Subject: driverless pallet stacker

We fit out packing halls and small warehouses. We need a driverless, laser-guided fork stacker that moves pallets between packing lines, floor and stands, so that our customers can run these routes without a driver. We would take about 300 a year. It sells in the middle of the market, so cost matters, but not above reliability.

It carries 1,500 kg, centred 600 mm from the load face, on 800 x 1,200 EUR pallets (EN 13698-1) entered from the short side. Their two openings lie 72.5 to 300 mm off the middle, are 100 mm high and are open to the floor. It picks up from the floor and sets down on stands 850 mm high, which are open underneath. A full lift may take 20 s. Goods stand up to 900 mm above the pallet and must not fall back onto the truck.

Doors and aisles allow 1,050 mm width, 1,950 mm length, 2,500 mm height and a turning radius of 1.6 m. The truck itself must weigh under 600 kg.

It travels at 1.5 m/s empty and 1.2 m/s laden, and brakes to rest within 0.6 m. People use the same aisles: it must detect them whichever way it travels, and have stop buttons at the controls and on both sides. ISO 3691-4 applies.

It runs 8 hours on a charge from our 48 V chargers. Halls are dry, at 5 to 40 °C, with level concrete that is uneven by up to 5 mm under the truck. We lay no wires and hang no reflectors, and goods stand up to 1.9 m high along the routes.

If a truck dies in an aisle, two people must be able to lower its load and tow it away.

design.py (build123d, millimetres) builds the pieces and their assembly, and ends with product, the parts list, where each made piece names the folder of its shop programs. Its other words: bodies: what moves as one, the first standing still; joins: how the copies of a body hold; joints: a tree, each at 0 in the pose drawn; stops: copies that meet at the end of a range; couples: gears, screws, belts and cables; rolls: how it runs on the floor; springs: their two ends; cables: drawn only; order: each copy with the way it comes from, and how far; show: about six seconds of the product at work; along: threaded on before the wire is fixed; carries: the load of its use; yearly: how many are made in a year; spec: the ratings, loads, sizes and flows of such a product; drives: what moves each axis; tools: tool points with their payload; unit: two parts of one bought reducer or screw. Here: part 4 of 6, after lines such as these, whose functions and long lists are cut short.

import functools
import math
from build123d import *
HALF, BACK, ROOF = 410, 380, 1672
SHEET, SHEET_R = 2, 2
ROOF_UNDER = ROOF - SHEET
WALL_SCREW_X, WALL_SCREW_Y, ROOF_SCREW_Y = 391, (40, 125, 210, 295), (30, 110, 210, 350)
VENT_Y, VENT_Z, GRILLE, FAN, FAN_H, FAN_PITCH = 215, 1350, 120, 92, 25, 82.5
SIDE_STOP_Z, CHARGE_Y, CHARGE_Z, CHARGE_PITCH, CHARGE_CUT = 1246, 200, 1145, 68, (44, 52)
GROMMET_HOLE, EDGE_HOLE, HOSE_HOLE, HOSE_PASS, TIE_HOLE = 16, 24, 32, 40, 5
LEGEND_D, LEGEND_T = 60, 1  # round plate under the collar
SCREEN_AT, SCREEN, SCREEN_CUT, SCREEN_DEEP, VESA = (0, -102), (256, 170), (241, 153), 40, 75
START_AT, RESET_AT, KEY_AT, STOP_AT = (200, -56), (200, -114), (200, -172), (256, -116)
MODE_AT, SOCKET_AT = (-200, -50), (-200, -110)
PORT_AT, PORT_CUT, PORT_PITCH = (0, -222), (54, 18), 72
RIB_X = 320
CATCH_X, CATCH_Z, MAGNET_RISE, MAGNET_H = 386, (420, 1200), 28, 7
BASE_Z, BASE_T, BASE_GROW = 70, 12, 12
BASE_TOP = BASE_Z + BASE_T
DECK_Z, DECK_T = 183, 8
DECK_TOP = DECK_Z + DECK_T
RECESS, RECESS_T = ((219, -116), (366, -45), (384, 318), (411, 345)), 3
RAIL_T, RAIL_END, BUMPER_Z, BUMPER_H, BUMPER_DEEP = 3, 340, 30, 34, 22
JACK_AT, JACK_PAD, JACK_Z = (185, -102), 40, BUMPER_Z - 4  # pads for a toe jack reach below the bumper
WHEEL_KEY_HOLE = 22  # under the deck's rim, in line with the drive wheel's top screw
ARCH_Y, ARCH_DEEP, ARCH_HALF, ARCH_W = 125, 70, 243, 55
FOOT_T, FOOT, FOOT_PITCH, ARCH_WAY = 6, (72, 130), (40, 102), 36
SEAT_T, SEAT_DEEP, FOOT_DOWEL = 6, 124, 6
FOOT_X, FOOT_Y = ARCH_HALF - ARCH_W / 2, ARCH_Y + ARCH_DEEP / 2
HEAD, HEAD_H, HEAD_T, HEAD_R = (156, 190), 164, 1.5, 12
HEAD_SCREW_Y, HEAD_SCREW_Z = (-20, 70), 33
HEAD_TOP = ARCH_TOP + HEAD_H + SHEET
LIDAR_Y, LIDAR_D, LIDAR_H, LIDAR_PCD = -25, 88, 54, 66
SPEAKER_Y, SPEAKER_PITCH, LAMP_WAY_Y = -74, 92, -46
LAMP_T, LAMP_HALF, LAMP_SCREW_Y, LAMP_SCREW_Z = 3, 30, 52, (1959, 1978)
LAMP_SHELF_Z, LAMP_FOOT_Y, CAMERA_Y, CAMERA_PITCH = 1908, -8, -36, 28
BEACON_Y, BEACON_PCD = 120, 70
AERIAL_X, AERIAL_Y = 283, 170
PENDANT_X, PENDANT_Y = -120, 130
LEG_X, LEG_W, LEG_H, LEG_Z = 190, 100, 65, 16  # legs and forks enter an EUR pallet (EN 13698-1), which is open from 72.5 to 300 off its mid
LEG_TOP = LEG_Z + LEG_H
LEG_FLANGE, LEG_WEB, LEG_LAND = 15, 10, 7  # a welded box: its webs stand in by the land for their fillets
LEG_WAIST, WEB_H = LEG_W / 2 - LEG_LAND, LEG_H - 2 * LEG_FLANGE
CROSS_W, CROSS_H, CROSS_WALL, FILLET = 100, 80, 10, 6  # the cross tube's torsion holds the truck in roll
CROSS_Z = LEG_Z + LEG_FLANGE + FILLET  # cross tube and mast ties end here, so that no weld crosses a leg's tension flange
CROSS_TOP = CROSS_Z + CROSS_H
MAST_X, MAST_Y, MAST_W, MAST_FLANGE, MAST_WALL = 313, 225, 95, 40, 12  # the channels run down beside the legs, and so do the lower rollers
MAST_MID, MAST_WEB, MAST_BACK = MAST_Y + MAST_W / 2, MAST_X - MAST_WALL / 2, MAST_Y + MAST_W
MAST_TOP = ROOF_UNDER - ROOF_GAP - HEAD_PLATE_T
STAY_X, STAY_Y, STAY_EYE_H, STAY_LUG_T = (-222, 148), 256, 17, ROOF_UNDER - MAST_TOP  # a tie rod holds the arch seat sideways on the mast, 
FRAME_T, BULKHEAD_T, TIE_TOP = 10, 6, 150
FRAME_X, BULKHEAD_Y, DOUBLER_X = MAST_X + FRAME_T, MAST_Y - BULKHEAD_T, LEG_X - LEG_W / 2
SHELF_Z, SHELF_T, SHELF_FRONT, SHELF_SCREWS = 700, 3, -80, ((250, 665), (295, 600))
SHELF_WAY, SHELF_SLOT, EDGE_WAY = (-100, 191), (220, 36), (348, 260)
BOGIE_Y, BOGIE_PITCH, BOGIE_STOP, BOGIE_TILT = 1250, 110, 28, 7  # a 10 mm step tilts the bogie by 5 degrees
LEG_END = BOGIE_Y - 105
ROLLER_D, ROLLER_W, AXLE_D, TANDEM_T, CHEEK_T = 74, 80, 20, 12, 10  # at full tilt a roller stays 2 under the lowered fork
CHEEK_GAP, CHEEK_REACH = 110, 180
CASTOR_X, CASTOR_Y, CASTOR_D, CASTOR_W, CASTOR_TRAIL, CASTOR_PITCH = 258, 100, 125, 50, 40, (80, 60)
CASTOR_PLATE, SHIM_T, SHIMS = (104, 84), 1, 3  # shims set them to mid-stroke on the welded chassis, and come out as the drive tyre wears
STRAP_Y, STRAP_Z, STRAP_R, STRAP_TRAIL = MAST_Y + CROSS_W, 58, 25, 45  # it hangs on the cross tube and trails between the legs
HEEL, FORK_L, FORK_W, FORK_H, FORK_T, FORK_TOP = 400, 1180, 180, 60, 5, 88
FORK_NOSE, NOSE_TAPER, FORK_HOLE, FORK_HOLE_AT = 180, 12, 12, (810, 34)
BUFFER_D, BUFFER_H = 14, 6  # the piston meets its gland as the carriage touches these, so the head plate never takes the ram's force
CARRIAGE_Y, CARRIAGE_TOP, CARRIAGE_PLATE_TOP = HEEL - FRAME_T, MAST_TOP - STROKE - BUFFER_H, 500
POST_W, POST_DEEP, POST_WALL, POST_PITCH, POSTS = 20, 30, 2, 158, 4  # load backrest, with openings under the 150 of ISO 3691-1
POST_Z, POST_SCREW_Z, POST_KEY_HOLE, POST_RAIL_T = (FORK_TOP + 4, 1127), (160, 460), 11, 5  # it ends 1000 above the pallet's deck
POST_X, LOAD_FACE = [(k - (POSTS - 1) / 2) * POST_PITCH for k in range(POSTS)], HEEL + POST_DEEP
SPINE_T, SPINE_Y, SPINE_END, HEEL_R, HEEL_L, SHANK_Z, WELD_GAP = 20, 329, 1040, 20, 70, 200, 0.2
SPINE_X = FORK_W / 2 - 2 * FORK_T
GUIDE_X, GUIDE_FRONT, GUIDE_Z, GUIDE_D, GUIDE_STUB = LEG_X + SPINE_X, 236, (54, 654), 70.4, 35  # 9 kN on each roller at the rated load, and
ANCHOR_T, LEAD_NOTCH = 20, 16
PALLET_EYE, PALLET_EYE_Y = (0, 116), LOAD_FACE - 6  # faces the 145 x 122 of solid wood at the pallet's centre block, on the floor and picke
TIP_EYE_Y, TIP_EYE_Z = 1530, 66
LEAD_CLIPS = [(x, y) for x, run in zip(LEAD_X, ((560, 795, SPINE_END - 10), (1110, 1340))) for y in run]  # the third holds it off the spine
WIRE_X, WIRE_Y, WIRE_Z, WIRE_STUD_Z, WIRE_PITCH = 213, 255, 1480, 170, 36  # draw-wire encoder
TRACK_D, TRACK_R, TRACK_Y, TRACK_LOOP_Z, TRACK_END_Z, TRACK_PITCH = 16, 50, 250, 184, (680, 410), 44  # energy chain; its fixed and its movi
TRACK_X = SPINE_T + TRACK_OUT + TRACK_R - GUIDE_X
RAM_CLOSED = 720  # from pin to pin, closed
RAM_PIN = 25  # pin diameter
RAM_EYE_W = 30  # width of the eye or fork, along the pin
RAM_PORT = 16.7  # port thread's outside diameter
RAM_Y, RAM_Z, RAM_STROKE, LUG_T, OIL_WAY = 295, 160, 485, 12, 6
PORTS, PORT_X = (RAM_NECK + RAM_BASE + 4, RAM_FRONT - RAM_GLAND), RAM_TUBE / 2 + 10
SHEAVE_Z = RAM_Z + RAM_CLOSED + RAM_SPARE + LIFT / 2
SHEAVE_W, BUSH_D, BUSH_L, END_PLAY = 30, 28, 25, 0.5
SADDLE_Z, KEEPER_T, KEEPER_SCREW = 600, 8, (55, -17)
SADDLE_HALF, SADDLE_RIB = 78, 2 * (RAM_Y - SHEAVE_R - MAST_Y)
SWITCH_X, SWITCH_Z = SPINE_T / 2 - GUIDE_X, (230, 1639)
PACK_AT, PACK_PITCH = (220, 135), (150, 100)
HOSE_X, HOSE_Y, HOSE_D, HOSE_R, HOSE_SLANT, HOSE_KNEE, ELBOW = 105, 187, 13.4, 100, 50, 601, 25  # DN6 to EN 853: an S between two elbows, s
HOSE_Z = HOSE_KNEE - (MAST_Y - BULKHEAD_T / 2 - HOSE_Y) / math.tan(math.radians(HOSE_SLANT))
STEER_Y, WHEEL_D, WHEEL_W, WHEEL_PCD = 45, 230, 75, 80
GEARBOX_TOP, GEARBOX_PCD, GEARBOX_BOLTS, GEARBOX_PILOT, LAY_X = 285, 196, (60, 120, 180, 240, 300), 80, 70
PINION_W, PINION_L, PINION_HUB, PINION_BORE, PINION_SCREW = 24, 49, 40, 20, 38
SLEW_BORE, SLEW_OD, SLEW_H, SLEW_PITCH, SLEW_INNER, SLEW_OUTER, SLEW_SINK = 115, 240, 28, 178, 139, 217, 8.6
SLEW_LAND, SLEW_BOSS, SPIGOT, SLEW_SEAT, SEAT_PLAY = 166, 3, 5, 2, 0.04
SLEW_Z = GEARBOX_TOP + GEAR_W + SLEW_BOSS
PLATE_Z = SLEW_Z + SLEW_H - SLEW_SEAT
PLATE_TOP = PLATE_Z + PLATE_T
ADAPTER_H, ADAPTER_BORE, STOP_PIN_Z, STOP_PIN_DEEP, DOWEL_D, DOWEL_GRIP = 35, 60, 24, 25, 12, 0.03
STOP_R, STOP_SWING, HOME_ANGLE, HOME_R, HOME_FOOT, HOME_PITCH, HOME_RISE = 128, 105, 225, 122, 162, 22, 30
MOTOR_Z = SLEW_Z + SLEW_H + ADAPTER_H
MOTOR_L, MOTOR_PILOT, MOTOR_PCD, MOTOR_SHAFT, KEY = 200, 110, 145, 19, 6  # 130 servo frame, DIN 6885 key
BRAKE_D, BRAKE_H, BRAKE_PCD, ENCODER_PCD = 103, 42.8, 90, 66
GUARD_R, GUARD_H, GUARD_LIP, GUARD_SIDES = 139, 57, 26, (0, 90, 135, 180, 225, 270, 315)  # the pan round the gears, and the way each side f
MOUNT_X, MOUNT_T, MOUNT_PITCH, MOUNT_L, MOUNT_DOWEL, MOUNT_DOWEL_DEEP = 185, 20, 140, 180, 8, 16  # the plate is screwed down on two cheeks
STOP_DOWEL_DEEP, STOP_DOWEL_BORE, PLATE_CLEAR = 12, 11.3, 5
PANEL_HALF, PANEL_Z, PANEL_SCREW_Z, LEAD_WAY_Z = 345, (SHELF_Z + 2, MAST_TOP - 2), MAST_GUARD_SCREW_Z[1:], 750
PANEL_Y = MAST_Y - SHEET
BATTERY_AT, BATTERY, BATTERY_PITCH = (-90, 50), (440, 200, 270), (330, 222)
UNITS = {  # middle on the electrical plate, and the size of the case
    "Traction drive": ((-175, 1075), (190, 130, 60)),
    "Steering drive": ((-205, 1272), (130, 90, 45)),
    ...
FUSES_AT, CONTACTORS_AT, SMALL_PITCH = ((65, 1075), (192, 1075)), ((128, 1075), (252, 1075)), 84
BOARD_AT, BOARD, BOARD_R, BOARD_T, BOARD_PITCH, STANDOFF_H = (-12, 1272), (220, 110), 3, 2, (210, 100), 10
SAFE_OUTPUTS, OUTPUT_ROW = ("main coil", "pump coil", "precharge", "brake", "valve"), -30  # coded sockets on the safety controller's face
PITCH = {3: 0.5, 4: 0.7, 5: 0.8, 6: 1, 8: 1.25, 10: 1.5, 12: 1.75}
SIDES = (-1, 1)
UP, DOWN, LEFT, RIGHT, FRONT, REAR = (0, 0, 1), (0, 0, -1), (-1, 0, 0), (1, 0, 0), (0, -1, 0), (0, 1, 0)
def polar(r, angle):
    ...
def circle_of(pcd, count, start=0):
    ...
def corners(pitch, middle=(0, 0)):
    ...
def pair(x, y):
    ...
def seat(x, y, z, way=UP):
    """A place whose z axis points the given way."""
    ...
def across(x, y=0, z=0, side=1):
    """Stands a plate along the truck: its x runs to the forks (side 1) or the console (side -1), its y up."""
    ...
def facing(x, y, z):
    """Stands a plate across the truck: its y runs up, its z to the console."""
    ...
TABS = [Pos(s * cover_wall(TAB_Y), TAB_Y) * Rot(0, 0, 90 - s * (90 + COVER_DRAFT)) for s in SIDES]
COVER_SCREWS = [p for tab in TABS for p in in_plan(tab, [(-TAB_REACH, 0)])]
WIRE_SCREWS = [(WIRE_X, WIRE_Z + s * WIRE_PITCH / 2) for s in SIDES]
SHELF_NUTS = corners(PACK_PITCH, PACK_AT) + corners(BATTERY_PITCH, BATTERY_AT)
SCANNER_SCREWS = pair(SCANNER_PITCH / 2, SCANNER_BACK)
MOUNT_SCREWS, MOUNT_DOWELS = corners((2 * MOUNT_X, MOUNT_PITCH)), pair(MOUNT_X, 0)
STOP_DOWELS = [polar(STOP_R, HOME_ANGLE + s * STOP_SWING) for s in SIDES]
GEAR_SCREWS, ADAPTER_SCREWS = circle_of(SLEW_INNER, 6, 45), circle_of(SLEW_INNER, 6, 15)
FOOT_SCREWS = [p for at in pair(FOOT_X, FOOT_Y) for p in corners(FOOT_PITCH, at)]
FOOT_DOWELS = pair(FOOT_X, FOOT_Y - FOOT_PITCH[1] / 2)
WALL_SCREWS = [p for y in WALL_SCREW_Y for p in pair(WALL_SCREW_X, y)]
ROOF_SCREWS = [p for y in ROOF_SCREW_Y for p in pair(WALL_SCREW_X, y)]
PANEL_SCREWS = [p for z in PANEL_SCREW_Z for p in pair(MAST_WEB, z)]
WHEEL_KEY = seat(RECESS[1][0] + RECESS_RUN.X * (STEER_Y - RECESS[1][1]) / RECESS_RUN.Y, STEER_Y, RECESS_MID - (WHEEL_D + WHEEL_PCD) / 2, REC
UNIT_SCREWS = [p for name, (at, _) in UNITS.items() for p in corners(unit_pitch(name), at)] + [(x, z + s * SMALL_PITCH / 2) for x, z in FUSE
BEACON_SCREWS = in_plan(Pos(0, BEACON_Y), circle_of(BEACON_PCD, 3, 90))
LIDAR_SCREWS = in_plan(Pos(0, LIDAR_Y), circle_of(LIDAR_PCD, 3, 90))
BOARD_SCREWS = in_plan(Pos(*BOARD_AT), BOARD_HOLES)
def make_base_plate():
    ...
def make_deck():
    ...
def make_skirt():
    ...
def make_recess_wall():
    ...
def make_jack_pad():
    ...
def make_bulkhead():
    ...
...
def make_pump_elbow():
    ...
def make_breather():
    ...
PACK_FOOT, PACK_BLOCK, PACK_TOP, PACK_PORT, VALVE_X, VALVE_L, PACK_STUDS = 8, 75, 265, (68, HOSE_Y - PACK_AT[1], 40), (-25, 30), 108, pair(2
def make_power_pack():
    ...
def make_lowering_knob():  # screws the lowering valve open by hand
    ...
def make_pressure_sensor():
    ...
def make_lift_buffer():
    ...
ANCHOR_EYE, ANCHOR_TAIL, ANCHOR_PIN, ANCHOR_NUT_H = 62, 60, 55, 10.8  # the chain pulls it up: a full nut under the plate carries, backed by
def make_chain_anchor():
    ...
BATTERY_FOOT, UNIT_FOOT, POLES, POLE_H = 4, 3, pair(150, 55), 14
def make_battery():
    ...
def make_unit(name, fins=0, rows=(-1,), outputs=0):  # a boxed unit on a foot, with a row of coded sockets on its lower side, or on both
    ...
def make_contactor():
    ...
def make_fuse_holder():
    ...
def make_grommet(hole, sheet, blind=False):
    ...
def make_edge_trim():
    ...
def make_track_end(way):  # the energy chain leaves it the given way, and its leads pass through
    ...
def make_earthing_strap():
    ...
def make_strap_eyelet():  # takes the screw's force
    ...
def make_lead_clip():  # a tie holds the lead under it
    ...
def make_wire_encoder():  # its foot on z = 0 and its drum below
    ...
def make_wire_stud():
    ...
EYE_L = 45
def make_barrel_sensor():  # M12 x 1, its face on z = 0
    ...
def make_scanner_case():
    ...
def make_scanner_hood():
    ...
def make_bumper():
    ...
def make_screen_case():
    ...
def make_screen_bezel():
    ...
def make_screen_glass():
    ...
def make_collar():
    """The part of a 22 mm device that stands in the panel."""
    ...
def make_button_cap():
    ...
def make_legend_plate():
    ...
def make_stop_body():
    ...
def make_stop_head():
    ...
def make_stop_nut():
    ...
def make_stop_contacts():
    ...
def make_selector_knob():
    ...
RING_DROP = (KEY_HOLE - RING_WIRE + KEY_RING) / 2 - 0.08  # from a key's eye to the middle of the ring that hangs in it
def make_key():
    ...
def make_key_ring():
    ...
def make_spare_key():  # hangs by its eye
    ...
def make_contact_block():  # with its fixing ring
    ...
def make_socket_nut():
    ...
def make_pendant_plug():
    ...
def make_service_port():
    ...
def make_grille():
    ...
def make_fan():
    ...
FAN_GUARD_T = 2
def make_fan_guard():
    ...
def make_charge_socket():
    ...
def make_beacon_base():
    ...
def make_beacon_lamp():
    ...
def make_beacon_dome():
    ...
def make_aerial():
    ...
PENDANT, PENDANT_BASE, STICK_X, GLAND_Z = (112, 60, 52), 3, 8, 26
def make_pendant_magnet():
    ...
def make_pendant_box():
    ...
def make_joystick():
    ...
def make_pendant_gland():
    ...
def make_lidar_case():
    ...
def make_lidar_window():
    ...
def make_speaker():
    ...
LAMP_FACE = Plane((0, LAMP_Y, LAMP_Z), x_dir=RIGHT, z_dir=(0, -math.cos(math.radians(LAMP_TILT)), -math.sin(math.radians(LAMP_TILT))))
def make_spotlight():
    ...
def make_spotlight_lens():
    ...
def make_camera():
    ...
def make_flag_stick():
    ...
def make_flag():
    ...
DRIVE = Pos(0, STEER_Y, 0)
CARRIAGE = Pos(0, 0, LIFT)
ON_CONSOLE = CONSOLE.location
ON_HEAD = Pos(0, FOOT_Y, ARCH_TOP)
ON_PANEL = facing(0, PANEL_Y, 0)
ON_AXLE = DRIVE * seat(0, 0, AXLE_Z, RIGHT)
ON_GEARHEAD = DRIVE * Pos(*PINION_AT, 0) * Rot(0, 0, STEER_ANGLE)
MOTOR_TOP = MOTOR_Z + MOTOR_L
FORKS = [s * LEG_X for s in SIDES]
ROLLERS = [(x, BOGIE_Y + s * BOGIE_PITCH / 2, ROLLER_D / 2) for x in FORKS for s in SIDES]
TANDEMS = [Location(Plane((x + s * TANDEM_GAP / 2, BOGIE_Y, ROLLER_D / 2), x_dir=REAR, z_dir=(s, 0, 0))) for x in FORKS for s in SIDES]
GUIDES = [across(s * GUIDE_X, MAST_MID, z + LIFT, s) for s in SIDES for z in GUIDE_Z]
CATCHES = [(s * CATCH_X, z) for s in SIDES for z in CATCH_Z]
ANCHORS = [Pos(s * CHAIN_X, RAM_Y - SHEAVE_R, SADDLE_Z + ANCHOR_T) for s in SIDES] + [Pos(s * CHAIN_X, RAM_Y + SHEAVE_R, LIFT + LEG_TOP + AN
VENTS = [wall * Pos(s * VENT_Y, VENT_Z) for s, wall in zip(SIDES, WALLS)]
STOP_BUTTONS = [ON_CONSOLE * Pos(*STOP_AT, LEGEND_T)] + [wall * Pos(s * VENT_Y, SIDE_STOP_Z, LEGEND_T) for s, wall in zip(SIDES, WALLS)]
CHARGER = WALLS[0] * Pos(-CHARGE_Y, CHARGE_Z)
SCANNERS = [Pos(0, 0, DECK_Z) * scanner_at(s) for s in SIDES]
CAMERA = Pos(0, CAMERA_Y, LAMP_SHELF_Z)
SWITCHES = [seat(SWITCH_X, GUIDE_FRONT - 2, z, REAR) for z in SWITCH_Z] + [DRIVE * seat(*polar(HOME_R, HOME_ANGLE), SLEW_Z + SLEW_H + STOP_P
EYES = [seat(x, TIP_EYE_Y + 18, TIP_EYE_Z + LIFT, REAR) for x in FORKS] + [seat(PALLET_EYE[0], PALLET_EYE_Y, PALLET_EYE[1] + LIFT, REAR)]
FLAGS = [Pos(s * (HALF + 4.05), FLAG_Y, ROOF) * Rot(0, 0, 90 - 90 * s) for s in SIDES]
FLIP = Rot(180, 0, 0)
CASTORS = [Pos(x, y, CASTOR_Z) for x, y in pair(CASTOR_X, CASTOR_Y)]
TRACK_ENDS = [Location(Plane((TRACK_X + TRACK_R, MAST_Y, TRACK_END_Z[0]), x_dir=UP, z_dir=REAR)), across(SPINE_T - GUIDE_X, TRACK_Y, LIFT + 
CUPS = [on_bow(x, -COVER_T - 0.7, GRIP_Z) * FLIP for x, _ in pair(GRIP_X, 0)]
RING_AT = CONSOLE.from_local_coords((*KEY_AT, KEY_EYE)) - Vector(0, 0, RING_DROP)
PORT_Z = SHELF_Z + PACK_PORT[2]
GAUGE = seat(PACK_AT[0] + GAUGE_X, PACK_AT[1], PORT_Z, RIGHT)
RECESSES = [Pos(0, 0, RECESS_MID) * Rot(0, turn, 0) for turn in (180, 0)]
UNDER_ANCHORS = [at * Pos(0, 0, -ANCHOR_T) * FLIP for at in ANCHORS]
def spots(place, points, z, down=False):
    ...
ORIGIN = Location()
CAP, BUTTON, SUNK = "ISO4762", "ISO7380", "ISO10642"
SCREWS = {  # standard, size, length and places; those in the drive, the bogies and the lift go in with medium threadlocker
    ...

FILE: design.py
    "Battery screw": (CAP, 6, 12, spots(ORIGIN, corners(BATTERY_PITCH, BATTERY_AT), SHELF_Z + BATTERY_FOOT)),
    "Panel screw": (CAP, 6, 12, spots(ON_PANEL, PANEL_SCREWS, 0)),
    "Unit screw": (CAP, 4, 8, spots(ON_PANEL, UNIT_SCREWS, UNIT_FOOT)),
    "Wire screw": (CAP, 4, 10, spots(ON_PANEL, WIRE_SCREWS, 0)),
    "Board screw": (CAP, 3, 8, spots(ON_PANEL, BOARD_SCREWS, STANDOFF_H + BOARD_T)),
    "Wall screw": (CAP, 6, 10, spots(ORIGIN, WALL_SCREWS, DECK_TOP + SHEET)),
    "Fan screw": (CAP, 4, 35, [p for at in VENTS for p in spots(at, corners((FAN_PITCH, FAN_PITCH)), -SHEET - FAN_H - FAN_GUARD_T, True)]),
    "Socket screw": (CAP, 4, 10, spots(CHARGER, [(0, s * CHARGE_PITCH / 2) for s in SIDES], -SHEET, True)),
    "Magnet screw": (BUTTON, 5, 8, [seat(x, -3, z + MAGNET_RISE, FRONT) for x, z in CATCHES]),
    "Roof screw": (BUTTON, 5, 8, spots(ORIGIN, ROOF_SCREWS, ROOF)),
    "Cover screw": (BUTTON, 5, 8, spots(ORIGIN, COVER_SCREWS, ROOF)),
    "Screen screw": (CAP, 4, 10, spots(ON_CONSOLE, corners((VESA, VESA), SCREEN_AT), -SCREEN_DEEP - SHEET, True)),
    "Port screw": (CAP, 3, 6, spots(ON_CONSOLE * Pos(*PORT_AT), pair(PORT_PITCH / 2, 0), -SHEET, True)),
    "Beacon screw": (CAP, 4, 10, spots(ORIGIN, BEACON_SCREWS, ROOF_UNDER, True)),
    "Foot screw": (CAP, 6, 16, spots(ORIGIN, FOOT_SCREWS, ROOF + FOOT_T)),
    "Head screw": (CAP, 4, 8, [ON_HEAD * seat(s * HEAD[0] / 2, y, HEAD_SCREW_Z, (s, 0, 0)) for s in SIDES for y in HEAD_SCREW_Y]),
    "Lidar screw": (CAP, 4, 10, spots(ON_HEAD, LIDAR_SCREWS, HEAD_H, True)),
    "Speaker screw": (CAP, 4, 8, spots(ON_HEAD, pair(SPEAKER_PITCH / 2, SPEAKER_Y), SHEET + UNIT_FOOT)),
    "Arm screw": (CAP, 5, 8, [seat(s * (LAMP_HALF + LAMP_T), LAMP_SCREW_Y, z, (s, 0, 0)) for s in SIDES for z in LAMP_SCREW_Z]),
    "Camera screw": (BUTTON, 4, 10, spots(CAMERA, pair(CAMERA_PITCH / 2, 0), LAMP_T)),
    "Lamp screw": (CAP, 6, 12, spots(ORIGIN, [(0, LAMP_FOOT_Y)], LAMP_SHELF_Z, True)),
}
NUTS = {  # clinched into thin sheet: the sheets, size, height and places
    "Shelf nut": (["Shelf-1"], 6, 4, spots(ORIGIN, SHELF_NUTS, SHELF_Z - SHELF_T, True)),
    "Unit nut": (["Electrical plate-1"], 4, 2, spots(ON_PANEL, UNIT_SCREWS, -SHEET, True)),
    "Wall nut": (["Left wall-1", "Right wall-1"], 5, 2, [p for s in SIDES for p in (*[seat(s * WALL_SCREW_X, y, ROOF_UNDER - SHEET, DOWN) for y in ROOF_SCREW_Y],
                                                                                 *[seat(s * CATCH_X, SHEET, z + rise, REAR) for z in CATCH_Z for rise in (0, MAGNET_RISE)])]),
    "Cover nut": (["Cover tab-1", "Cover tab-2"], 5, 2, spots(ORIGIN, COVER_SCREWS, ROOF_UNDER - SHEET, True)),
    "Head nut": (["Head floor-1"], 4, 2, spots(ON_HEAD, pair(SPEAKER_PITCH / 2, SPEAKER_Y), 0, True)
                 + [ON_HEAD * seat(s * (HEAD[0] / 2 - HEAD_T - SHEET), y, HEAD_SCREW_Z, (-s, 0, 0)) for s in SIDES for y in HEAD_SCREW_Y]),
    "Arm nut": (["Lamp arm-1", "Lamp arm-2"], 5, 2, [seat(s * (LAMP_HALF - LAMP_T), LAMP_SCREW_Y, z, (-s, 0, 0)) for s in SIDES for z in LAMP_SCREW_Z]),
}
FASTENERS = SCREWS | NUTS


def placed(piece, places):
    return [place * piece for place in places]


def screws(name):
    return placed(make_screw(*SCREWS[name][:3]), SCREWS[name][3])


def nuts(name):
    return placed(make_clinch_nut(NUTS[name][1]), NUTS[name][3])


def clip_places(at, axis, grip):
    return [seat(*(Vector(at) + Vector(axis) * s * (grip / 2 + 0.05)), Vector(axis) * s) for s in SIDES]


if __name__ == "__main__":
    collar, contacts = make_collar(), make_contact_block()
    assembly = Compound(children=[
        Pos(0, 0, BASE_Z) * make_base_plate(),  # Base plate-1
        Pos(0, 0, DECK_Z) * make_deck(),  # Deck-1
        Pos(0, 0, BASE_TOP) * make_skirt(),  # Skirt-1
        *placed(make_recess_wall(), RECESSES),  # Recess wall
        *placed(make_grommet(WHEEL_KEY_HOLE, RECESS_T, blind=True), [at * WHEEL_KEY for at in RECESSES]),  # Blind grommet
        *placed(make_jack_pad(), spots(ORIGIN, pair(*JACK_AT), JACK_Z)),  # Jack pad
        *placed(make_bulkhead_doubler(), [facing(s * (FRAME_X + DOUBLER_X) / 2, BULKHEAD_Y, (BASE_Z + LEG_Z) / 2) for s in SIDES]),  # Bulkhead doubler
        facing(0, MAST_Y, 0) * make_bulkhead(),  # Bulkhead-1
        *placed(make_leg(), [Pos(s * LEG_X, 0, LEG_TOP - LEG_FLANGE / 2) * Rot(0, 90 - 90 * s, 0) for s in SIDES]),  # Leg
        *placed(make_leg_sole(), [Pos(x, 0, LEG_Z) for x in FORKS]),  # Leg sole
        *placed(make_leg_web(), [facing(x + s * (LEG_WAIST - LEG_WEB / 2), LEG_END, LEG_Z + LEG_H / 2) for x in FORKS for s in SIDES]),  # Leg web
        across(0, MAST_Y + CROSS_W / 2, CROSS_Z + CROSS_H / 2) * make_cross_tube(),  # Cross tube-1
        Pos(0, STRAP_Y) * make_earthing_strap(),  # Earthing strap-1
        seat(0, STRAP_Y, STRAP_Z, REAR) * make_strap_eyelet(),  # Strap eyelet-1
        *placed(make_cross_cap(), [across(s * (LEG_X - LEG_WAIST + LEG_WEB / 2)) for s in SIDES]),  # Cross cap
        *placed(make_mast_channel(), [Pos(s * MAST_X, MAST_MID, LEG_Z) * Rot(0, 0, s * 90) for s in SIDES]),  # Mast channel
        *placed(make_mast_gusset(), [across(x, MAST_Y) for x in (-FRAME_X, MAST_X)]),  # Mast gusset
        *placed(make_mast_tie(), [facing(s * LEG_X, MAST_BACK - MAST_WALL / 2, 0) * Rot(0, 90 - 90 * s, 0) for s in SIDES]),  # Mast tie
        *placed(make_drive_cheek(), [across(s * MOUNT_X, STEER_Y) for s in SIDES]),  # Drive cheek
        *placed(make_leg_cheek(), [across(x + off, BOGIE_Y, ROLLER_D / 2) for x in FORKS for off in (-CHEEK_GAP / 2 - CHEEK_T, CHEEK_GAP / 2)]),  # Leg cheek
        *placed(make_cylinder_lug(), [facing(0, RAM_Y + off, RAM_Z) for off in (-RAM_EYE_W / 2 - END_PLAY, RAM_EYE_W / 2 + END_PLAY + LUG_T)]),  # Cylinder lug
        Pos(0, RAM_Y, SADDLE_Z) * make_saddle(),  # Saddle-1
        *placed(make_saddle_rib(), spots(ORIGIN, pair(SADDLE_HALF - BULKHEAD_T / 2, MAST_Y + SADDLE_RIB / 2), CROSS_TOP)),  # Saddle rib
        Pos(0, RAM_Y, SADDLE_Z + ANCHOR_T) * make_cylinder_keeper(),  # Cylinder keeper-1
        Pos(0, 0, MAST_TOP) * make_head_plate(),  # Head plate-1
        *placed(make_lift_buffer(), spots(ORIGIN, pair(GUIDE_X - SPINE_T / 2, MAST_MID), MAST_TOP)),  # Lift buffer
        *placed(make_mast_guard(), [facing(0, MAST_BACK + SHEET / 2, 0) * Rot(0, 90 - 90 * s, 0) for s in SIDES]),  # Mast guard
        Pos(0, 0, BUMPER_Z) * make_bumper_rail(),  # Bumper rail-1
        Pos(0, 0, BUMPER_Z) * make_bumper(),  # Safety edge-1
        *placed(make_scanner_case(), SCANNERS),  # Scanner case
        *placed(make_scanner_hood(), SCANNERS),  # Scanner hood
        *placed(make_castor_plate(), CASTORS),  # Castor plate
        *placed(make_castor_shim(), [at * Pos(0, 0, k * SHIM_T) for k in range(SHIMS) for at in CASTORS]),  # Castor shim
        *placed(make_castor_plunger(), CASTORS),  # Castor plunger
        *placed(make_castor_spring(), [at * Pos(0, 0, CASTOR_SEAT) for at in CASTORS]),  # Castor spring
        *placed(make_castor_fork(), CASTORS),  # Castor fork
        *placed(make_castor_wheel(), [seat(x, y + CASTOR_TRAIL, CASTOR_D / 2, RIGHT) for x, y in pair(CASTOR_X, CASTOR_Y)]),  # Castor wheel
        *placed(make_tandem_plate(), TANDEMS),  # Tandem plate
        *placed(make_bogie_bush(), [at * Pos(0, 0, TANDEM_T) for at in TANDEMS]),  # Bogie bush
        *placed(make_roller_axle(), [seat(*at, RIGHT) for at in ROLLERS]),  # Roller axle
        *placed(make_roller_bearings(), [seat(*at, RIGHT) for at in ROLLERS]),  # Roller bearings
        *placed(make_load_roller(), [seat(*at, RIGHT) for at in ROLLERS]),  # Load roller
        *placed(make_bogie_pin(), [seat(x, BOGIE_Y, ROLLER_D / 2, RIGHT) for x in FORKS]),  # Bogie pin
        *placed(make_circlip(AXLE_D), [p for x in FORKS for p in clip_places((x, BOGIE_Y, ROLLER_D / 2), RIGHT, BOGIE_GRIP)]),  # Bogie circlip
        DRIVE * Pos(0, 0, PLATE_Z) * make_drive_plate(),  # Drive plate-1
        *placed(make_dowel(MOUNT_DOWEL, 30), spots(DRIVE, MOUNT_DOWELS, PLATE_Z - MOUNT_DOWEL_DEEP)),  # Mount dowel
        *placed(make_dowel(DOWEL_D, 40), spots(DRIVE, STOP_DOWELS, PLATE_TOP - STOP_DOWEL_DEEP)),  # Stop dowel
        DRIVE * Pos(0, 0, PLATE_TOP) * Rot(0, 0, HOME_ANGLE) * make_home_bracket(),  # Home bracket-1
        DRIVE * Pos(0, 0, SLEW_Z) * make_slew_outer(),  # Slewing outer ring-1
        DRIVE * Pos(0, 0, SLEW_Z) * make_slew_inner(),  # Slewing inner ring-1
        DRIVE * Pos(0, 0, GEARBOX_TOP) * make_ring_gear(),  # Ring gear-1
        DRIVE * Pos(0, 0, PLATE_Z - GUARD_H) * make_gear_guard(),  # Gear guard-1
        ON_GEARHEAD * Pos(0, 0, PLATE_TOP) * make_steering_servo(),  # Steering servo-1
        ON_GEARHEAD * Pos(0, 0, PLATE_TOP) * make_steering_shaft(),  # Steering shaft-1
        ON_GEARHEAD * Pos(0, 0, PINION_Z) * make_pinion(),  # Pinion-1
        ON_GEARHEAD * seat(-PINION_HUB / 2, 0, PINION_Z + PINION_SCREW, LEFT) * make_set_screw(6, 10),  # Pinion screw-1
        DRIVE * make_gearbox_case(),  # Gearbox case-1
        DRIVE * make_gearbox_input(),  # Gearbox input-1
        DRIVE * Pos(LAY_X, 0, 0) * make_gearbox_layshaft(),  # Gearbox layshaft-1
        ON_AXLE * make_gearbox_output(),  # Gearbox output-1
        ON_AXLE * make_wheel_centre(),  # Wheel centre-1
        ON_AXLE * make_wheel_tyre(),  # Tyre-1
        DRIVE * Pos(0, 0, SLEW_Z + SLEW_H) * make_motor_adapter(),  # Motor adapter-1
        DRIVE * radial(SLEW_LAND / 2 - STOP_PIN_DEEP, HOME_ANGLE, SLEW_Z + SLEW_H + STOP_PIN_Z) * make_dowel(DOWEL_D, 80),  # Steering pin-1
        DRIVE * Pos(0, 0, MOTOR_Z) * make_traction_stator(),  # Traction stator-1
        DRIVE * Pos(0, 0, MOTOR_Z) * make_traction_rotor(),  # Traction rotor-1
        DRIVE * Pos(0, 0, MOTOR_TOP) * make_brake_body(),  # Brake body-1
        DRIVE * Pos(0, 0, MOTOR_TOP) * make_brake_disc(),  # Brake disc-1
        DRIVE * Pos(0, 0, MOTOR_TOP + RELEASE_Z) * Rot(0, 0, RELEASE_ANGLE) * make_brake_lever(),  # Brake lever-1
        DRIVE * Pos(0, 0, MOTOR_TOP + BRAKE_H) * make_encoder_case(),  # Encoder case-1
        DRIVE * Pos(0, 0, MOTOR_TOP + BRAKE_H) * make_encoder_disc(),  # Encoder disc-1
        DRIVE * seat(-10, 0, MOTOR_TOP + BRAKE_H + ENCODER_HUB - 4, LEFT) * make_set_screw(3, 4),  # Hub screw-1
        Location(Plane((0, RAM_Y, RAM_Z), x_dir=UP, z_dir=RIGHT)) * make_ram_barrel(),  # Cylinder barrel-1
        Location(Plane((0, RAM_Y, SHEAVE_Z - RAM_CLOSED), x_dir=UP, z_dir=REAR)) * make_ram_rod(),  # Cylinder rod-1
        across(PORT_X, RAM_Y, RAM_Z + PORTS[0]) * make_burst_valve(),  # Burst valve-1
        seat(PORT_X, RAM_Y, RAM_Z + PORTS[1], RIGHT) * make_breather(),  # Breather-1
        seat(0, RAM_Y, RAM_Z, REAR) * make_cylinder_pin(),  # Cylinder pin-1
        seat(0, RAM_Y, SHEAVE_Z, RIGHT) * make_sheave_shaft(),  # Sheave shaft-1
        *placed(make_circlip(RAM_PIN), clip_places((0, RAM_Y, RAM_Z), REAR, RAM_GRIP) + clip_places((0, RAM_Y, SHEAVE_Z), RIGHT, SHEAVE_GRIP)),  # Pin circlip
        *placed(make_chain_sheave(), [seat(s * (RAM_EYE_W / 2 + END_PLAY), RAM_Y, SHEAVE_Z, (s, 0, 0)) for s in SIDES]),  # Chain sheave
        *placed(make_bush(RAM_PIN, BUSH_D, BUSH_L), [seat(s * (RAM_EYE_W / 2 + END_PLAY + BUSH_SEAT - BUSH_L), RAM_Y, SHEAVE_Z, (s, 0, 0)) for s in SIDES]),  # Sheave bush
        *placed(make_chain_guard(), [Pos(0, RAM_Y, SHEAVE_Z) * Rot(0, 0, 90 - 90 * s) for s in SIDES]),  # Chain guard
        *placed(make_chain_anchor(), ANCHORS),  # Chain anchor
        *placed(make_nut(12, 18, ANCHOR_NUT_H), ANCHORS + UNDER_ANCHORS),  # Anchor nut
        *placed(make_nut(12, 18, ANCHOR_NUT_H, 3.6), [at * Pos(0, 0, ANCHOR_NUT_H) for at in UNDER_ANCHORS]),  # Anchor locknut
        *placed(make_split_pin(), [at * Location(Plane((0, SPLIT_GRIP / 2, -ANCHOR_PIN), x_dir=RIGHT, z_dir=REAR)) for at in ANCHORS]),  # Split pin
        CARRIAGE * facing(0, HEEL, 0) * make_carriage_plate(),  # Carriage plate-1
        *placed(make_roller_plate(), [CARRIAGE * across(x) for x in (-GUIDE_X, GUIDE_X - SPINE_T)]),  # Roller plate
        CARRIAGE * Pos(0, RAM_Y, LEG_TOP) * make_anchor_bar(),  # Anchor bar-1
        CARRIAGE * Pos(0, 0, CARRIAGE_PLATE_TOP - ANCHOR_T) * make_top_bar(),  # Top bar-1
        *placed(make_heel_block(), [CARRIAGE * Pos(x, 0, LEG_TOP + ANCHOR_T / 2) for x in FORKS]),  # Heel block
        *placed(make_fork_spine(), [CARRIAGE * across(x) for x in (SPINE_X - LEG_X - SPINE_T, LEG_X - SPINE_X)]),  # Fork spine
        *placed(make_fork(), [CARRIAGE * Pos(x, HEEL, FORK_TOP) for x in FORKS]),  # Fork
        *placed(make_fork_nose(), [CARRIAGE * Pos(x, HEEL + FORK_L - FORK_NOSE + 0.3, FORK_TOP) for x in FORKS]),  # Fork nose
        *placed(make_eye_plate(), [CARRIAGE * facing(x, TIP_EYE_Y, TIP_EYE_Z) for x in FORKS]),  # Eye plate
        *placed(make_backrest_post(), [CARRIAGE * Pos(x, HEEL + POST_DEEP / 2, 0) for x in POST_X]),  # Backrest post
        CARRIAGE * across(0, HEEL + POST_DEEP / 2, POST_Z[1] + POST_RAIL_T / 2) * make_backrest_rail(),  # Backrest rail-1
        *placed(make_lead_clip(), [CARRIAGE * Pos(x - beside, y, FORK_TOP - FORK_T) for x in FORKS for beside, y in LEAD_CLIPS]),  # Lead clip
        TRACK_ENDS[0] * make_track_end(RIGHT),  # Fixed track end-1
        TRACK_ENDS[1] * make_track_end(REAR),  # Moving track end-1
        CARRIAGE * seat(GUIDE_X - SPINE_T, WIRE_Y, WIRE_STUD_Z, LEFT) * make_wire_stud(),  # Wire stud-1
        *placed(make_guide_stub(), GUIDES),  # Guide stub
        *placed(make_guide_roller(), GUIDES),  # Guide roller
        *placed(make_guide_cap(), GUIDES),  # Guide cap
        *placed(make_barrel_sensor(), EYES),  # Photo eye
        *placed(make_barrel_sensor(), SWITCHES),  # Proximity switch
        *placed(make_nut(12, 18, 6), [*[at * Pos(0, 0, -18 - FORK_T) * FLIP for at in EYES[:2]], EYES[2] * Pos(0, 0, CARRIAGE_Y - PALLET_EYE_Y) * FLIP,
                                      seat(SWITCH_X, BULKHEAD_Y, SWITCH_Z[0], FRONT), seat(SWITCH_X, PANEL_Y, SWITCH_Z[1], FRONT), seat(SWITCH_X, MAST_Y, SWITCH_Z[1], REAR),
                                      DRIVE * seat(*polar(HOME_R, HOME_ANGLE), PLATE_TOP + HOME_RISE + SHEET), DRIVE * seat(*polar(HOME_R, HOME_ANGLE), PLATE_TOP + HOME_RISE, DOWN)]),  # Sensor nut
        Pos(0, 0, SHELF_Z) * make_shelf(),  # Shelf-1
        Pos(*PACK_AT, SHELF_Z) * make_power_pack(),  # Power pack-1
        seat(PACK_AT[0] + VALVE_X[0], PACK_AT[1] - VALVE_L, PORT_Z, FRONT) * make_lowering_knob(),  # Lowering knob-1
        GAUGE * make_pressure_sensor(),  # Pressure sensor-1
        across(PACK_AT[0] - PACK_PORT[0], HOSE_Y, PORT_Z, -1) * Rot(0, 0, 180) * make_pump_elbow(),  # Pump elbow-1
        Pos(*BATTERY_AT, SHELF_Z) * make_battery(),  # Battery-1
        facing(0, MAST_Y, 0) * make_electrical_plate(),  # Electrical plate-1
        ON_PANEL * Pos(*UNITS["Traction drive"][0]) * make_unit("Traction drive", 17),  # Traction drive-1
        ON_PANEL * Pos(*UNITS["Steering drive"][0]) * make_unit("Steering drive", 11),  # Steering drive-1
        ON_PANEL * Pos(*UNITS["Converter"][0]) * make_unit("Converter", 7),  # Converter-1
        ON_PANEL * Pos(*UNITS["Computer"][0]) * make_unit("Computer", 18),  # Computer-1
        ON_PANEL * Pos(*UNITS["Radio"][0]) * make_unit("Radio"),  # Radio-1

        ON_PANEL * Pos(*UNITS["Precharge relay"][0]) * make_unit("Precharge relay"),  # Precharge relay-1
        ON_PANEL * Pos(*UNITS["Safety controller"][0]) * make_unit("Safety controller", rows=SIDES, outputs=len(SAFE_OUTPUTS)),  # Safety controller-1
        ON_PANEL * Pos(*FUSES_AT[0]) * make_fuse_holder(),  # Main fuse-1
        ON_PANEL * Pos(*FUSES_AT[1]) * make_fuse_holder(),  # Steering fuse-1
        *placed(make_contactor(), spots(ON_PANEL, CONTACTORS_AT, 0)),  # Contactor
        *placed(make_standoff(), spots(ON_PANEL, BOARD_SCREWS, -SHEET)),  # Standoff
        facing(WIRE_X, MAST_Y, WIRE_Z) * make_wire_encoder(),  # Wire encoder-1
        *placed(make_grommet(GROMMET_HOLE, SHEET), [ON_PANEL * Pos(TRACK_X + TRACK_R, LEAD_WAY_Z), ON_HEAD * Pos(0, LAMP_WAY_Y, SHEET)]),  # Grommet
        Pos(HOSE_X, HOSE_Y, SHELF_Z) * make_grommet(HOSE_HOLE, SHELF_T),  # Hose grommet-1
        facing(HOSE_X, BULKHEAD_Y, HOSE_Z) * make_grommet(HOSE_PASS, BULKHEAD_T),  # Bulkhead grommet-1
        Pos(*EDGE_WAY, DECK_TOP) * make_grommet(EDGE_HOLE, DECK_T),  # Deck grommet-1
        Pos(*EDGE_WAY, BASE_TOP) * make_grommet(EDGE_HOLE, BASE_T),  # Base grommet-1
        ON_HEAD * Pos(0, 0, SHEET) * make_grommet(ARCH_WAY, 2 * SHEET),  # Arch grommet-1
        Pos(*SHELF_WAY, SHELF_Z) * make_edge_trim(),  # Edge trim-1
        ON_PANEL * Pos(*BOARD_AT, STANDOFF_H) * make_control_board(),  # Control board-1
        Pos(-HALF, 0, 0) * make_left_wall(),  # Left wall-1
        Pos(HALF, 0, 0) * make_right_wall(),  # Right wall-1
        *placed(make_grille(), VENTS),  # Grille
        *placed(make_fan(), [at * Pos(0, 0, -SHEET) * FLIP for at in VENTS]),  # Fan
        *placed(make_fan_guard(), [at * Pos(0, 0, -SHEET - FAN_H) * FLIP for at in VENTS]),  # Fan guard
        CHARGER * make_charge_socket(),  # Charging socket-1
        *placed(make_legend_plate(), STOP_BUTTONS),  # Legend plate
        *placed(make_stop_body(), STOP_BUTTONS),  # Stop collar
        *placed(make_stop_head(), STOP_BUTTONS),  # Stop head
        *placed(make_stop_nut(), [at * Pos(0, 0, -LEGEND_T) for at in STOP_BUTTONS]),  # Stop nut
        *placed(make_stop_contacts(), STOP_BUTTONS),  # Stop contacts
        *placed(make_magnet(), [seat(x, 0, z + MAGNET_RISE, FRONT) for x, z in CATCHES]),  # Magnet
        *placed(make_cover_pin(), [seat(x, 0, z, FRONT) for x, z in CATCHES]),  # Cover pin
        make_front_cover(),  # Front cover-1
        *placed(make_pull_cup(), CUPS),  # Pull cup
        *placed(make_cover_bracket(), [Pos(0, 0, z) * Rot(0, 180 * (x < 0), 0) for x, z in CATCHES]),  # Cover bracket
        *placed(make_cover_tab(), [Pos(0, 0, ROOF_UNDER) * tab for tab in TABS]),  # Cover tab
        Pos(0, 0, ROOF) * make_roof(),  # Roof-1
        *placed(make_console_rib(), [across(s * RIB_X - SHEET / 2, 0, ROOF) for s in SIDES]),  # Console rib
        Pos(0, 0, ROOF_UNDER) * make_arch_seat(),  # Arch seat-1
        Pos(STAY_X[1], STAY_Y, MAST_TOP) * make_stay_lug(),  # Stay lug-1
        Pos(sum(STAY_X) / 2, STAY_Y, MAST_TOP - STAY_EYE_H / 2) * make_roof_stay(),  # Roof stay-1
        *placed(make_dowel(FOOT_DOWEL, SEAT_T + SHEET + FOOT_T), spots(ORIGIN, FOOT_DOWELS, ROOF_UNDER - SEAT_T)),  # Foot dowel
        ON_CONSOLE * Pos(*SCREEN_AT) * make_screen_case(),  # Screen case-1
        ON_CONSOLE * Pos(*SCREEN_AT) * make_screen_bezel(),  # Screen bezel-1
        ON_CONSOLE * Pos(*SCREEN_AT) * make_screen_glass(),  # Screen glass-1
        ON_CONSOLE * Pos(*SCREEN_AT) * make_screen_clamp(),  # Screen clamp-1
        ON_CONSOLE * Pos(*PORT_AT) * make_service_port(),  # Service port-1
        ON_CONSOLE * Pos(*START_AT) * collar,  # Start collar-1
        ON_CONSOLE * Pos(*START_AT) * make_button_cap(),  # Start cap-1
        ON_CONSOLE * Pos(*RESET_AT) * collar,  # Reset collar-1
        ON_CONSOLE * Pos(*RESET_AT) * make_button_cap(),  # Reset cap-1
        ON_CONSOLE * Pos(*KEY_AT) * collar,  # Key collar-1
        ON_CONSOLE * Pos(*KEY_AT) * make_key(),  # Key-1
        Pos(RING_AT) * make_key_ring(),  # Key ring-1
        Pos(RING_AT) * Pos(0, 0, -RING_DROP) * make_spare_key(),  # Spare key-1
        ON_CONSOLE * Pos(*MODE_AT) * collar,  # Selector collar-1
        ON_CONSOLE * Pos(*MODE_AT) * make_selector_knob(),  # Selector knob-1
        ON_CONSOLE * Pos(*START_AT) * contacts,  # Start contacts-1
        ON_CONSOLE * Pos(*RESET_AT) * contacts,  # Reset contacts-1
        ON_CONSOLE * Pos(*KEY_AT) * contacts,  # Key contacts-1
        ON_CONSOLE * Pos(*MODE_AT) * contacts,  # Selector contacts-1
        ON_CONSOLE * Pos(*SOCKET_AT) * collar,  # Pendant socket-1
        ON_CONSOLE * Pos(*SOCKET_AT) * make_pendant_plug(),  # Pendant plug-1
        ON_CONSOLE * Pos(*SOCKET_AT) * make_socket_nut(),  # Socket nut-1
        Pos(PENDANT_X, PENDANT_Y, ROOF) * make_pendant_box(),  # Pendant box-1
        Pos(PENDANT_X, PENDANT_Y, ROOF) * make_pendant_magnet(),  # Pendant magnet-1
        Pos(PENDANT_X + STICK_X, PENDANT_Y, ROOF + PENDANT[2]) * make_joystick(),  # Joystick-1
        seat(PENDANT_X, PENDANT_Y - PENDANT[1] / 2, ROOF + GLAND_Z, FRONT) * make_pendant_gland(),  # Pendant gland-1
        Pos(0, BEACON_Y, ROOF) * make_beacon_base(),  # Beacon base-1
        Pos(0, BEACON_Y, ROOF) * make_beacon_lamp(),  # Beacon lamp-1
        Pos(0, BEACON_Y, ROOF) * make_beacon_dome(),  # Beacon dome-1
        *placed(make_aerial(), spots(ORIGIN, pair(AERIAL_X, AERIAL_Y), ROOF)),  # Aerial
        *placed(make_nut(8, 13, 4), spots(ORIGIN, pair(AERIAL_X, AERIAL_Y), ROOF_UNDER, True)),  # Aerial nut
        *placed(make_flag_stick(), FLAGS),  # Flag stick
        *placed(make_flag(), FLAGS),  # Flag
        *placed(make_arch_foot(), spots(ORIGIN, pair(FOOT_X, FOOT_Y), ROOF)),  # Arch foot
        *placed(make_arch_cheek(), [facing(0, y, ROOF + FOOT_T) for y in (ARCH_Y + SHEET, ARCH_Y + ARCH_DEEP)]),  # Arch cheek
        facing(0, FOOT_Y, ROOF + FOOT_T) * make_arch_back(),  # Arch back-1
        facing(0, FOOT_Y, ROOF + FOOT_T) * make_arch_lining(),  # Arch lining-1
        ON_HEAD * make_head_floor(),  # Head floor-1
        ON_HEAD * make_head_wrap(),  # Head wrap-1
        ON_HEAD * Pos(0, 0, HEAD_H) * make_head_lid(),  # Head lid-1
        Pos(0, FOOT_Y, HEAD_TOP) * make_lidar_cap(),  # Lidar cap-1
        Pos(0, FOOT_Y + LIDAR_Y, HEAD_TOP) * make_lidar_case(),  # Lidar case-1
        Pos(0, FOOT_Y + LIDAR_Y, HEAD_TOP) * make_lidar_window(),  # Lidar window-1
        ON_HEAD * Pos(0, SPEAKER_Y, SHEET) * make_speaker(),  # Speaker-1
        *placed(make_lamp_cheek(), [across(x) for x in (-LAMP_HALF - LAMP_T, LAMP_HALF)]),  # Lamp cheek
        *placed(make_lamp_arm(), [across(x) for x in (-LAMP_HALF, LAMP_HALF - LAMP_T)]),  # Lamp arm
        Pos(0, 0, LAMP_SHELF_Z) * make_lamp_shelf(),  # Lamp shelf-1
        make_spotlight(),  # Spotlight-1
        LAMP_FACE.location * make_spotlight_lens(),  # Spotlight lens-1
        CAMERA * make_camera(),  # Camera-1
        *nuts("Shelf nut"),  # Shelf nut
        *nuts("Unit nut"),  # Unit nut
        *nuts("Wall nut"),  # Wall nut
        *nuts("Cover nut"),  # Cover nut
        *nuts("Head nut"),  # Head nut
        *nuts("Arm nut"),  # Arm nut
        *screws("Bogie screw"),  # Bogie screw
        *screws("Axle screw"),  # Axle screw
        *screws("Castor screw"),  # Castor screw
        *screws("Strap screw"),  # Strap screw
        *screws("Rail screw"),  # Rail screw
        *screws("Scanner screw"),  # Scanner screw
        *screws("Slewing screw"),  # Slewing screw
        *screws("Gear screw"),  # Gear screw
        *screws("Guard screw"),  # Guard screw
        *screws("Gearbox screw"),  # Gearbox screw
        *screws("Wheel screw"),  # Wheel screw
        *screws("Adapter screw"),  # Adapter screw
        *screws("Motor screw"),  # Motor screw
        *screws("Brake screw"),  # Brake screw
        *screws("Encoder screw"),  # Encoder screw
        *screws("Gearhead screw"),  # Gearhead screw
        *screws("Mount screw"),  # Mount screw
        *screws("Bracket screw"),  # Bracket screw
        *screws("Keeper screw"),  # Keeper screw
        *screws("Roller screw"),  # Roller screw
        *screws("Mast screw"),  # Mast screw
        *screws("Stay screw"),  # Stay screw
        *screws("Backrest screw"),  # Backrest screw
        *screws("Track screw"),  # Track screw
        *screws("Side screw"),  # Side screw
        *screws("Shelf screw"),  # Shelf screw
        *screws("Pack screw"),  # Pack screw
        *screws("Battery screw"),  # Battery screw
        *screws("Panel screw"),  # Panel screw
        *screws("Unit screw"),  # Unit screw
        *screws("Wire screw"),  # Wire screw
        *screws("Board screw"),  # Board screw
        *screws("Wall screw"),  # Wall screw
        *screws("Fan screw"),  # Fan screw
        *screws("Socket screw"),  # Socket screw
        *screws("Magnet screw"),  # Magnet screw
        *screws("Roof screw"),  # Roof screw
        *screws("Cover screw"),  # Cover screw
        *screws("Screen screw"),  # Screen screw
        *screws("Port screw"),  # Port screw
        *screws("Beacon screw"),  # Beacon screw
        *screws("Foot screw"),  # Foot screw
        *screws("Head screw"),  # Head screw
        *screws("Lidar screw"),  # Lidar screw
        *screws("Speaker screw"),  # Speaker screw
        *screws("Arm screw"),  # Arm screw
        *screws("Camera screw"),  # Camera screw
        *screws("Lamp screw"),  # Lamp screw
    ])


# ---------------------------------------------------------------- The product

YELLOW, WHITE = "#e0d200 paint", "#e8e6de paint"
S235, S355, DC01, C45, CRMO = "mild steel S235", "structural steel S355", "steel DC01", "steel C45", "alloy steel 42CrMo4"
MADE = [
    (S355, YELLOW, ["Base plate", "Deck", "Bulkhead", "Bulkhead doubler", "Leg", "Leg sole", "Leg web", "Cross tube", "Cross cap", "Mast channel", "Mast gusset", "Mast tie", "Drive cheek", "Leg cheek",
                    "Cylinder lug", "Saddle", "Saddle rib"]),  # the mast channels are of S450J2 mast steel, which their rollers need; it is worked like S355
    (S235, YELLOW, ["Skirt", "Recess wall", "Jack pad", "Bumper rail", "Arch seat", "Stay lug", "Arch foot", "Lamp cheek", "Lamp arm", "Lamp shelf"]),
    (DC01, YELLOW, ["Left wall", "Right wall", "Mast guard", "Roof", "Console rib", "Arch cheek", "Arch back", "Arch lining", "Head floor", "Head wrap", "Head lid", "Lidar cap"]),
    (S355, WHITE, ["Carriage plate", "Roller plate", "Anchor bar", "Top bar", "Heel block", "Fork spine"]),
    (S235, WHITE, ["Fork", "Fork nose", "Eye plate", "Backrest post", "Backrest rail"]),
    (S355, "zinc steel", ["Head plate", "Cylinder keeper", "Tandem plate", "Drive plate"]),
    (S235, "zinc steel", ["Shelf", "Chain guard"]),
    ("galvanised steel DX51D", "zinc steel", ["Electrical plate", "Home bracket", "Screen clamp", "Cover bracket", "Cover tab", "Gear guard", "Castor shim"]),
    (C45, "blackened steel", ["Ring gear", "Chain sheave"]),
    (C45, "steel", ["Roller axle"]),
    (CRMO, "blackened steel", ["Pinion"]),
    (CRMO, "steel", ["Bogie pin", "Cylinder pin", "Sheave shaft"]),
    ("aluminium 6061-T6", "aluminium", ["Motor adapter"]),
    ("ABS", YELLOW, ["Front cover", "Pull cup"]),
    ("FR4", "green", ["Control board"]),
]


def thread(d, points, z0, z1, male=False, pitch=None):
    return [{"male": male, "d": d, "pitch": pitch or PITCH[d], "from": [x, y, z0], "to": [x, y, z1]} for x, y in points]


def part(name, material, finish, grams, threads=None):
    return {"bought": name, "material": material, "finish": finish, "grams": grams, **({"threads": threads} if threads else {})}


AXIS = [(0, 0)]
BLACK, GREY = "black plastic", "grey plastic"
CASTOR = "spring-loaded swivel castor, 125 x 50 polyurethane, top plate 104 x 84, travel 32, 50 N/mm, 800 N at mid-stroke, 350 kg"
STRAP = "antistatic earthing strap 25 x 3 x 100, conductive rubber with a brass eyelet for M6, under 1 Mohm"
ROLLER = "pallet truck load roller 74 x 80 polyurethane with two sealed 6204 bearings, 700 kg"
GUIDE = "combined mast roller bearing 70 with weld stub, side roller set by shims, 12.4 kN on an S450J2 channel"
SLEW = "bolted crossed roller bearing 115 x 240 x 28, static 135 kN"
GEARBOX = "helical-bevel wheel gearbox 24:1, oil bath, taper rollers and lip seal, 400 N m, wheel load 1000 kg"
WHEEL = "drive wheel 230 x 75, polyurethane on cast iron, 5 holes on 80, 1000 kg"
MOTOR = "servo motor 48 V 1.5 kW, 4.8 N m, 3000 rpm, 130 frame, keyed shaft at both ends"
BRAKE = "spring-applied brake 8 N m, 24 V 25 W, bore 19, 103 x 42.8, with latching hand release and release monitor"
ENCODER = "hollow-shaft encoder 52, bore 12, 2500 lines, two independent outputs, 5 V"
SERVO = "servo gear motor 48 V 400 W with 40:1 planetary head and absolute encoder, 45 N m, 75 rpm"
CYLINDER = "hydraulic cylinder 55/30 x 485, eye ends for 25 mm pins, 180 bar"
PACK = ("hydraulic power pack 48 V 1.5 kW, 3.9 l/min, 2 l tank, with relief valve set to 165 bar, check valve, lowering valve with manual override, flow regulator, "
        "gauge port and terminal boots")
SCANNER_UNIT = "laser obstacle scanner 270 degrees, 60 x 60 x 86, 24 V 4 W"
SCREEN_UNIT = "touch screen 10.1 inch with foam gasket, 24 V 10 W, VESA 75"
STOP = "emergency stop button 22 mm, 40 mm head, twist release, 2 NC"
START, RESET = "push button 22 mm, green, lit 24 V", "push button 22 mm, yellow, lit 24 V"
KEY_SWITCH, SELECTOR = "key switch 22 mm, 2 positions, with two keys on a ring", "selector switch 22 mm, 2 positions"
CONNECTOR = "circular connector 22 mm, 8 pins, socket with plug"
JOYSTICK = "joystick pendant, three axes (travel, steer, lift) on CAN, two-channel enabling switch, magnet foot and coiled lead, 24 V 1 W"
BEACON = "LED beacon 100 mm, clear, 24 V 5 W"
LIDAR = "navigation lidar 360 degrees, 88 x 54, 24 V 8 W"
SPOT = "blue LED safety spotlight, twin lens, 24 V 10 W"
FLAG = "small flag on a stick with adhesive clip"
COLLAR_THREAD, RING_THREAD = thread(22, AXIS, -13, -0.5, True, 1.5), thread(22, AXIS, -14, -SHEET, False, 1.5)
SENSOR_THREAD = thread(12, AXIS, -EYE_L, 0, True, 1)
BOUGHT = {
    "Safety edge": part("rubber safety edge 34 x 22, 8k2, self-adhesive", "rubber EPDM", "black rubber", 900),
    "Scanner case": part(SCANNER_UNIT, "aluminium", "#1470b4 paint", 190, thread(4, SCANNER_SCREWS, 0, -10)),
    "Scanner hood": part(SCANNER_UNIT, "PC", BLACK, 60),
    "Castor plate": part(CASTOR, "steel", "zinc steel", 1200),
    "Castor plunger": part(CASTOR, "steel", "zinc steel", 990),
    "Castor spring": part(CASTOR, "spring steel", "blackened steel", 215),
    "Castor fork": part(CASTOR, "steel", "zinc steel", 800),
    "Castor wheel": part(CASTOR, "polyurethane on cast iron", "#b5482a plastic", 1700),
    "Roller bearings": part(ROLLER, "bearing steel", "steel", 330),
    "Load roller": part(ROLLER, "polyurethane on steel", "#b5482a plastic", 900),
    "Bogie circlip": part("shaft circlip DIN 471 20 x 1.2, groove 19 x 1.3", "spring steel", "blackened steel", 1.3) | {"flexible": True},
    "Pin circlip": part("shaft circlip DIN 471 25 x 1.2, groove 23.9 x 1.3", "spring steel", "blackened steel", 1.8) | {"flexible": True},
    "Stop dowel": part("hardened dowel pin 12 m6 x 40, steel, ISO 8734", "hardened steel, 60 HRC", "ground steel", 35.5),
    "Steering pin": part("hardened dowel pin 12 m6 x 80, steel, ISO 8734", "hardened steel, 60 HRC", "ground steel", 71),
    "Mount dowel": part("hardened dowel pin 8 m6 x 30, steel, ISO 8734", "hardened steel, 60 HRC", "ground steel", 11.8),
    "Foot dowel": part("hardened dowel pin 6 m6 x 14, steel, ISO 8734", "hardened steel, 60 HRC", "ground steel", 3.1),
    "Anchor locknut": {"bought": "ISO7040 M12"},
    "Anchor nut": {"bought": "ISO4032 M12", "material": "steel, class 10"},  # proofed to 88 kN, so the chain is the weakest link, at 5.7 times its 7.8 kN
    "Split pin": part("opened split pin ISO1234 3.2 x 20, in 12 mm pin, zinc-plated steel", "mild steel", "zinc steel", 1.4) | {"set": True},
    "Roof stay": part(f"adjustable tie rod 14 x {STAY_L}, with two 8 mm ball ends and their spacers", "steel", "zinc steel", 330),
    "Sensor nut": {"bought": "ISO4035 M12x1"},
    "Aerial nut": {"bought": "ISO4035 M8"},
    "Pinion screw": {"bought": "ISO4026 M6x10"},
    "Lift buffer": {"bought": f"FOOT {BUFFER_D}x{BUFFER_H}"},
    "Hub screw": {"bought": "ISO4026 M3x4"},
    "Sheave bush": part("wrapped composite bush 25 x 28 x 25", "steel strip with bronze and PTFE lining", "tin-plated steel", 24),
    "Bogie bush": part("flanged composite bush 20 x 23 x 11.5, flange 30", "steel strip with bronze and PTFE lining", "tin-plated steel", 13),
    "Slewing outer ring": part(SLEW, "bearing steel", "ground steel", 3971),
    "Slewing inner ring": part(SLEW, "bearing steel", "ground steel", 2829, thread(8, GEAR_SCREWS + ADAPTER_SCREWS, SLEW_H, 0)),
    "Steering servo": part(SERVO, "aluminium", "black paint", 4200),
    "Steering shaft": part(SERVO, "steel", "steel", 900),
    "Gearbox case": part(GEARBOX, "cast iron", "dark grey paint", 9500),
    "Gearbox input": part(GEARBOX, "steel", "steel", 600),
    "Gearbox layshaft": part(GEARBOX, "steel", "steel", 1400),
    "Gearbox output": part(GEARBOX, "steel", "steel", 2600, thread(10, circle_of(WHEEL_PCD, 5), HUB_FACE, HUB_FACE + HUB_T)),
    "Wheel centre": part(WHEEL, "cast iron", "grey paint", 4200),
    "Tyre": part(WHEEL, "polyurethane", "#b5482a plastic", 1200),
    "Traction stator": part(MOTOR, "steel", "black paint", 6200, thread(5, BRAKE_SCREWS, MOTOR_L, MOTOR_L - 15)),
    "Traction rotor": part(MOTOR, "steel", "steel", 2800),
    "Brake body": part(BRAKE, "steel", "zinc steel", 1356, thread(4, pair(ENCODER_PCD / 2, 0), BRAKE_H, BRAKE_H - 10)),
    "Brake lever": part(BRAKE, "steel", "zinc steel", 120),
    "Brake disc": part(BRAKE, "steel hub, aluminium disc with linings", "black linings", 144),
    "Encoder case": part(ENCODER, "aluminium", BLACK, 110),
    "Encoder disc": part(ENCODER, "steel", "steel", 40, [{"male": False, "d": 3, "pitch": PITCH[3], "from": [-10, 0, ENCODER_HUB - 4], "to": [-6, 0, ENCODER_HUB - 4]}]),
    "Cylinder barrel": part(CYLINDER, "steel", "dark grey paint", 6450, thread(RAM_PORT, [(x, 0) for x in PORTS], PORT_X, PORT_X - 12, pitch=1.337)),
    "Cylinder rod": part(CYLINDER, "steel, hard chromed", "chrome", 4490),
    "Burst valve": part("hose-burst valve G3/8 with swivel elbow for a DN6 hose", "steel", "zinc steel", 170, thread(RAM_PORT, AXIS, 0, -11, True, 1.337)),
    "Pump elbow": part("swivel elbow G3/8 for a DN6 hose, 315 bar", "steel", "zinc steel", 110, thread(RAM_PORT, AXIS, 0, -11, True, 1.337)),
    "Breather": part("sintered breather plug G3/8", "brass", "brass", 25, thread(RAM_PORT, AXIS, 0, -10, True, 1.337)),
    "Chain anchor": part("leaf chain anchor bolt M12, grade 10.9, for LH0844 chain of 44.5 kN", "steel", "zinc steel", 120, thread(12, AXIS, -ANCHOR_TAIL, 24, True)),
    "Guide stub": part(GUIDE, "steel", "steel", 320, thread(5, GUIDE_SCREWS, GUIDE_RACE, GUIDE_RACE - 11)),
    "Guide cap": part(GUIDE, "bearing steel", "steel", 150),
    "Guide roller": part(GUIDE, "bearing steel", "steel", 380),
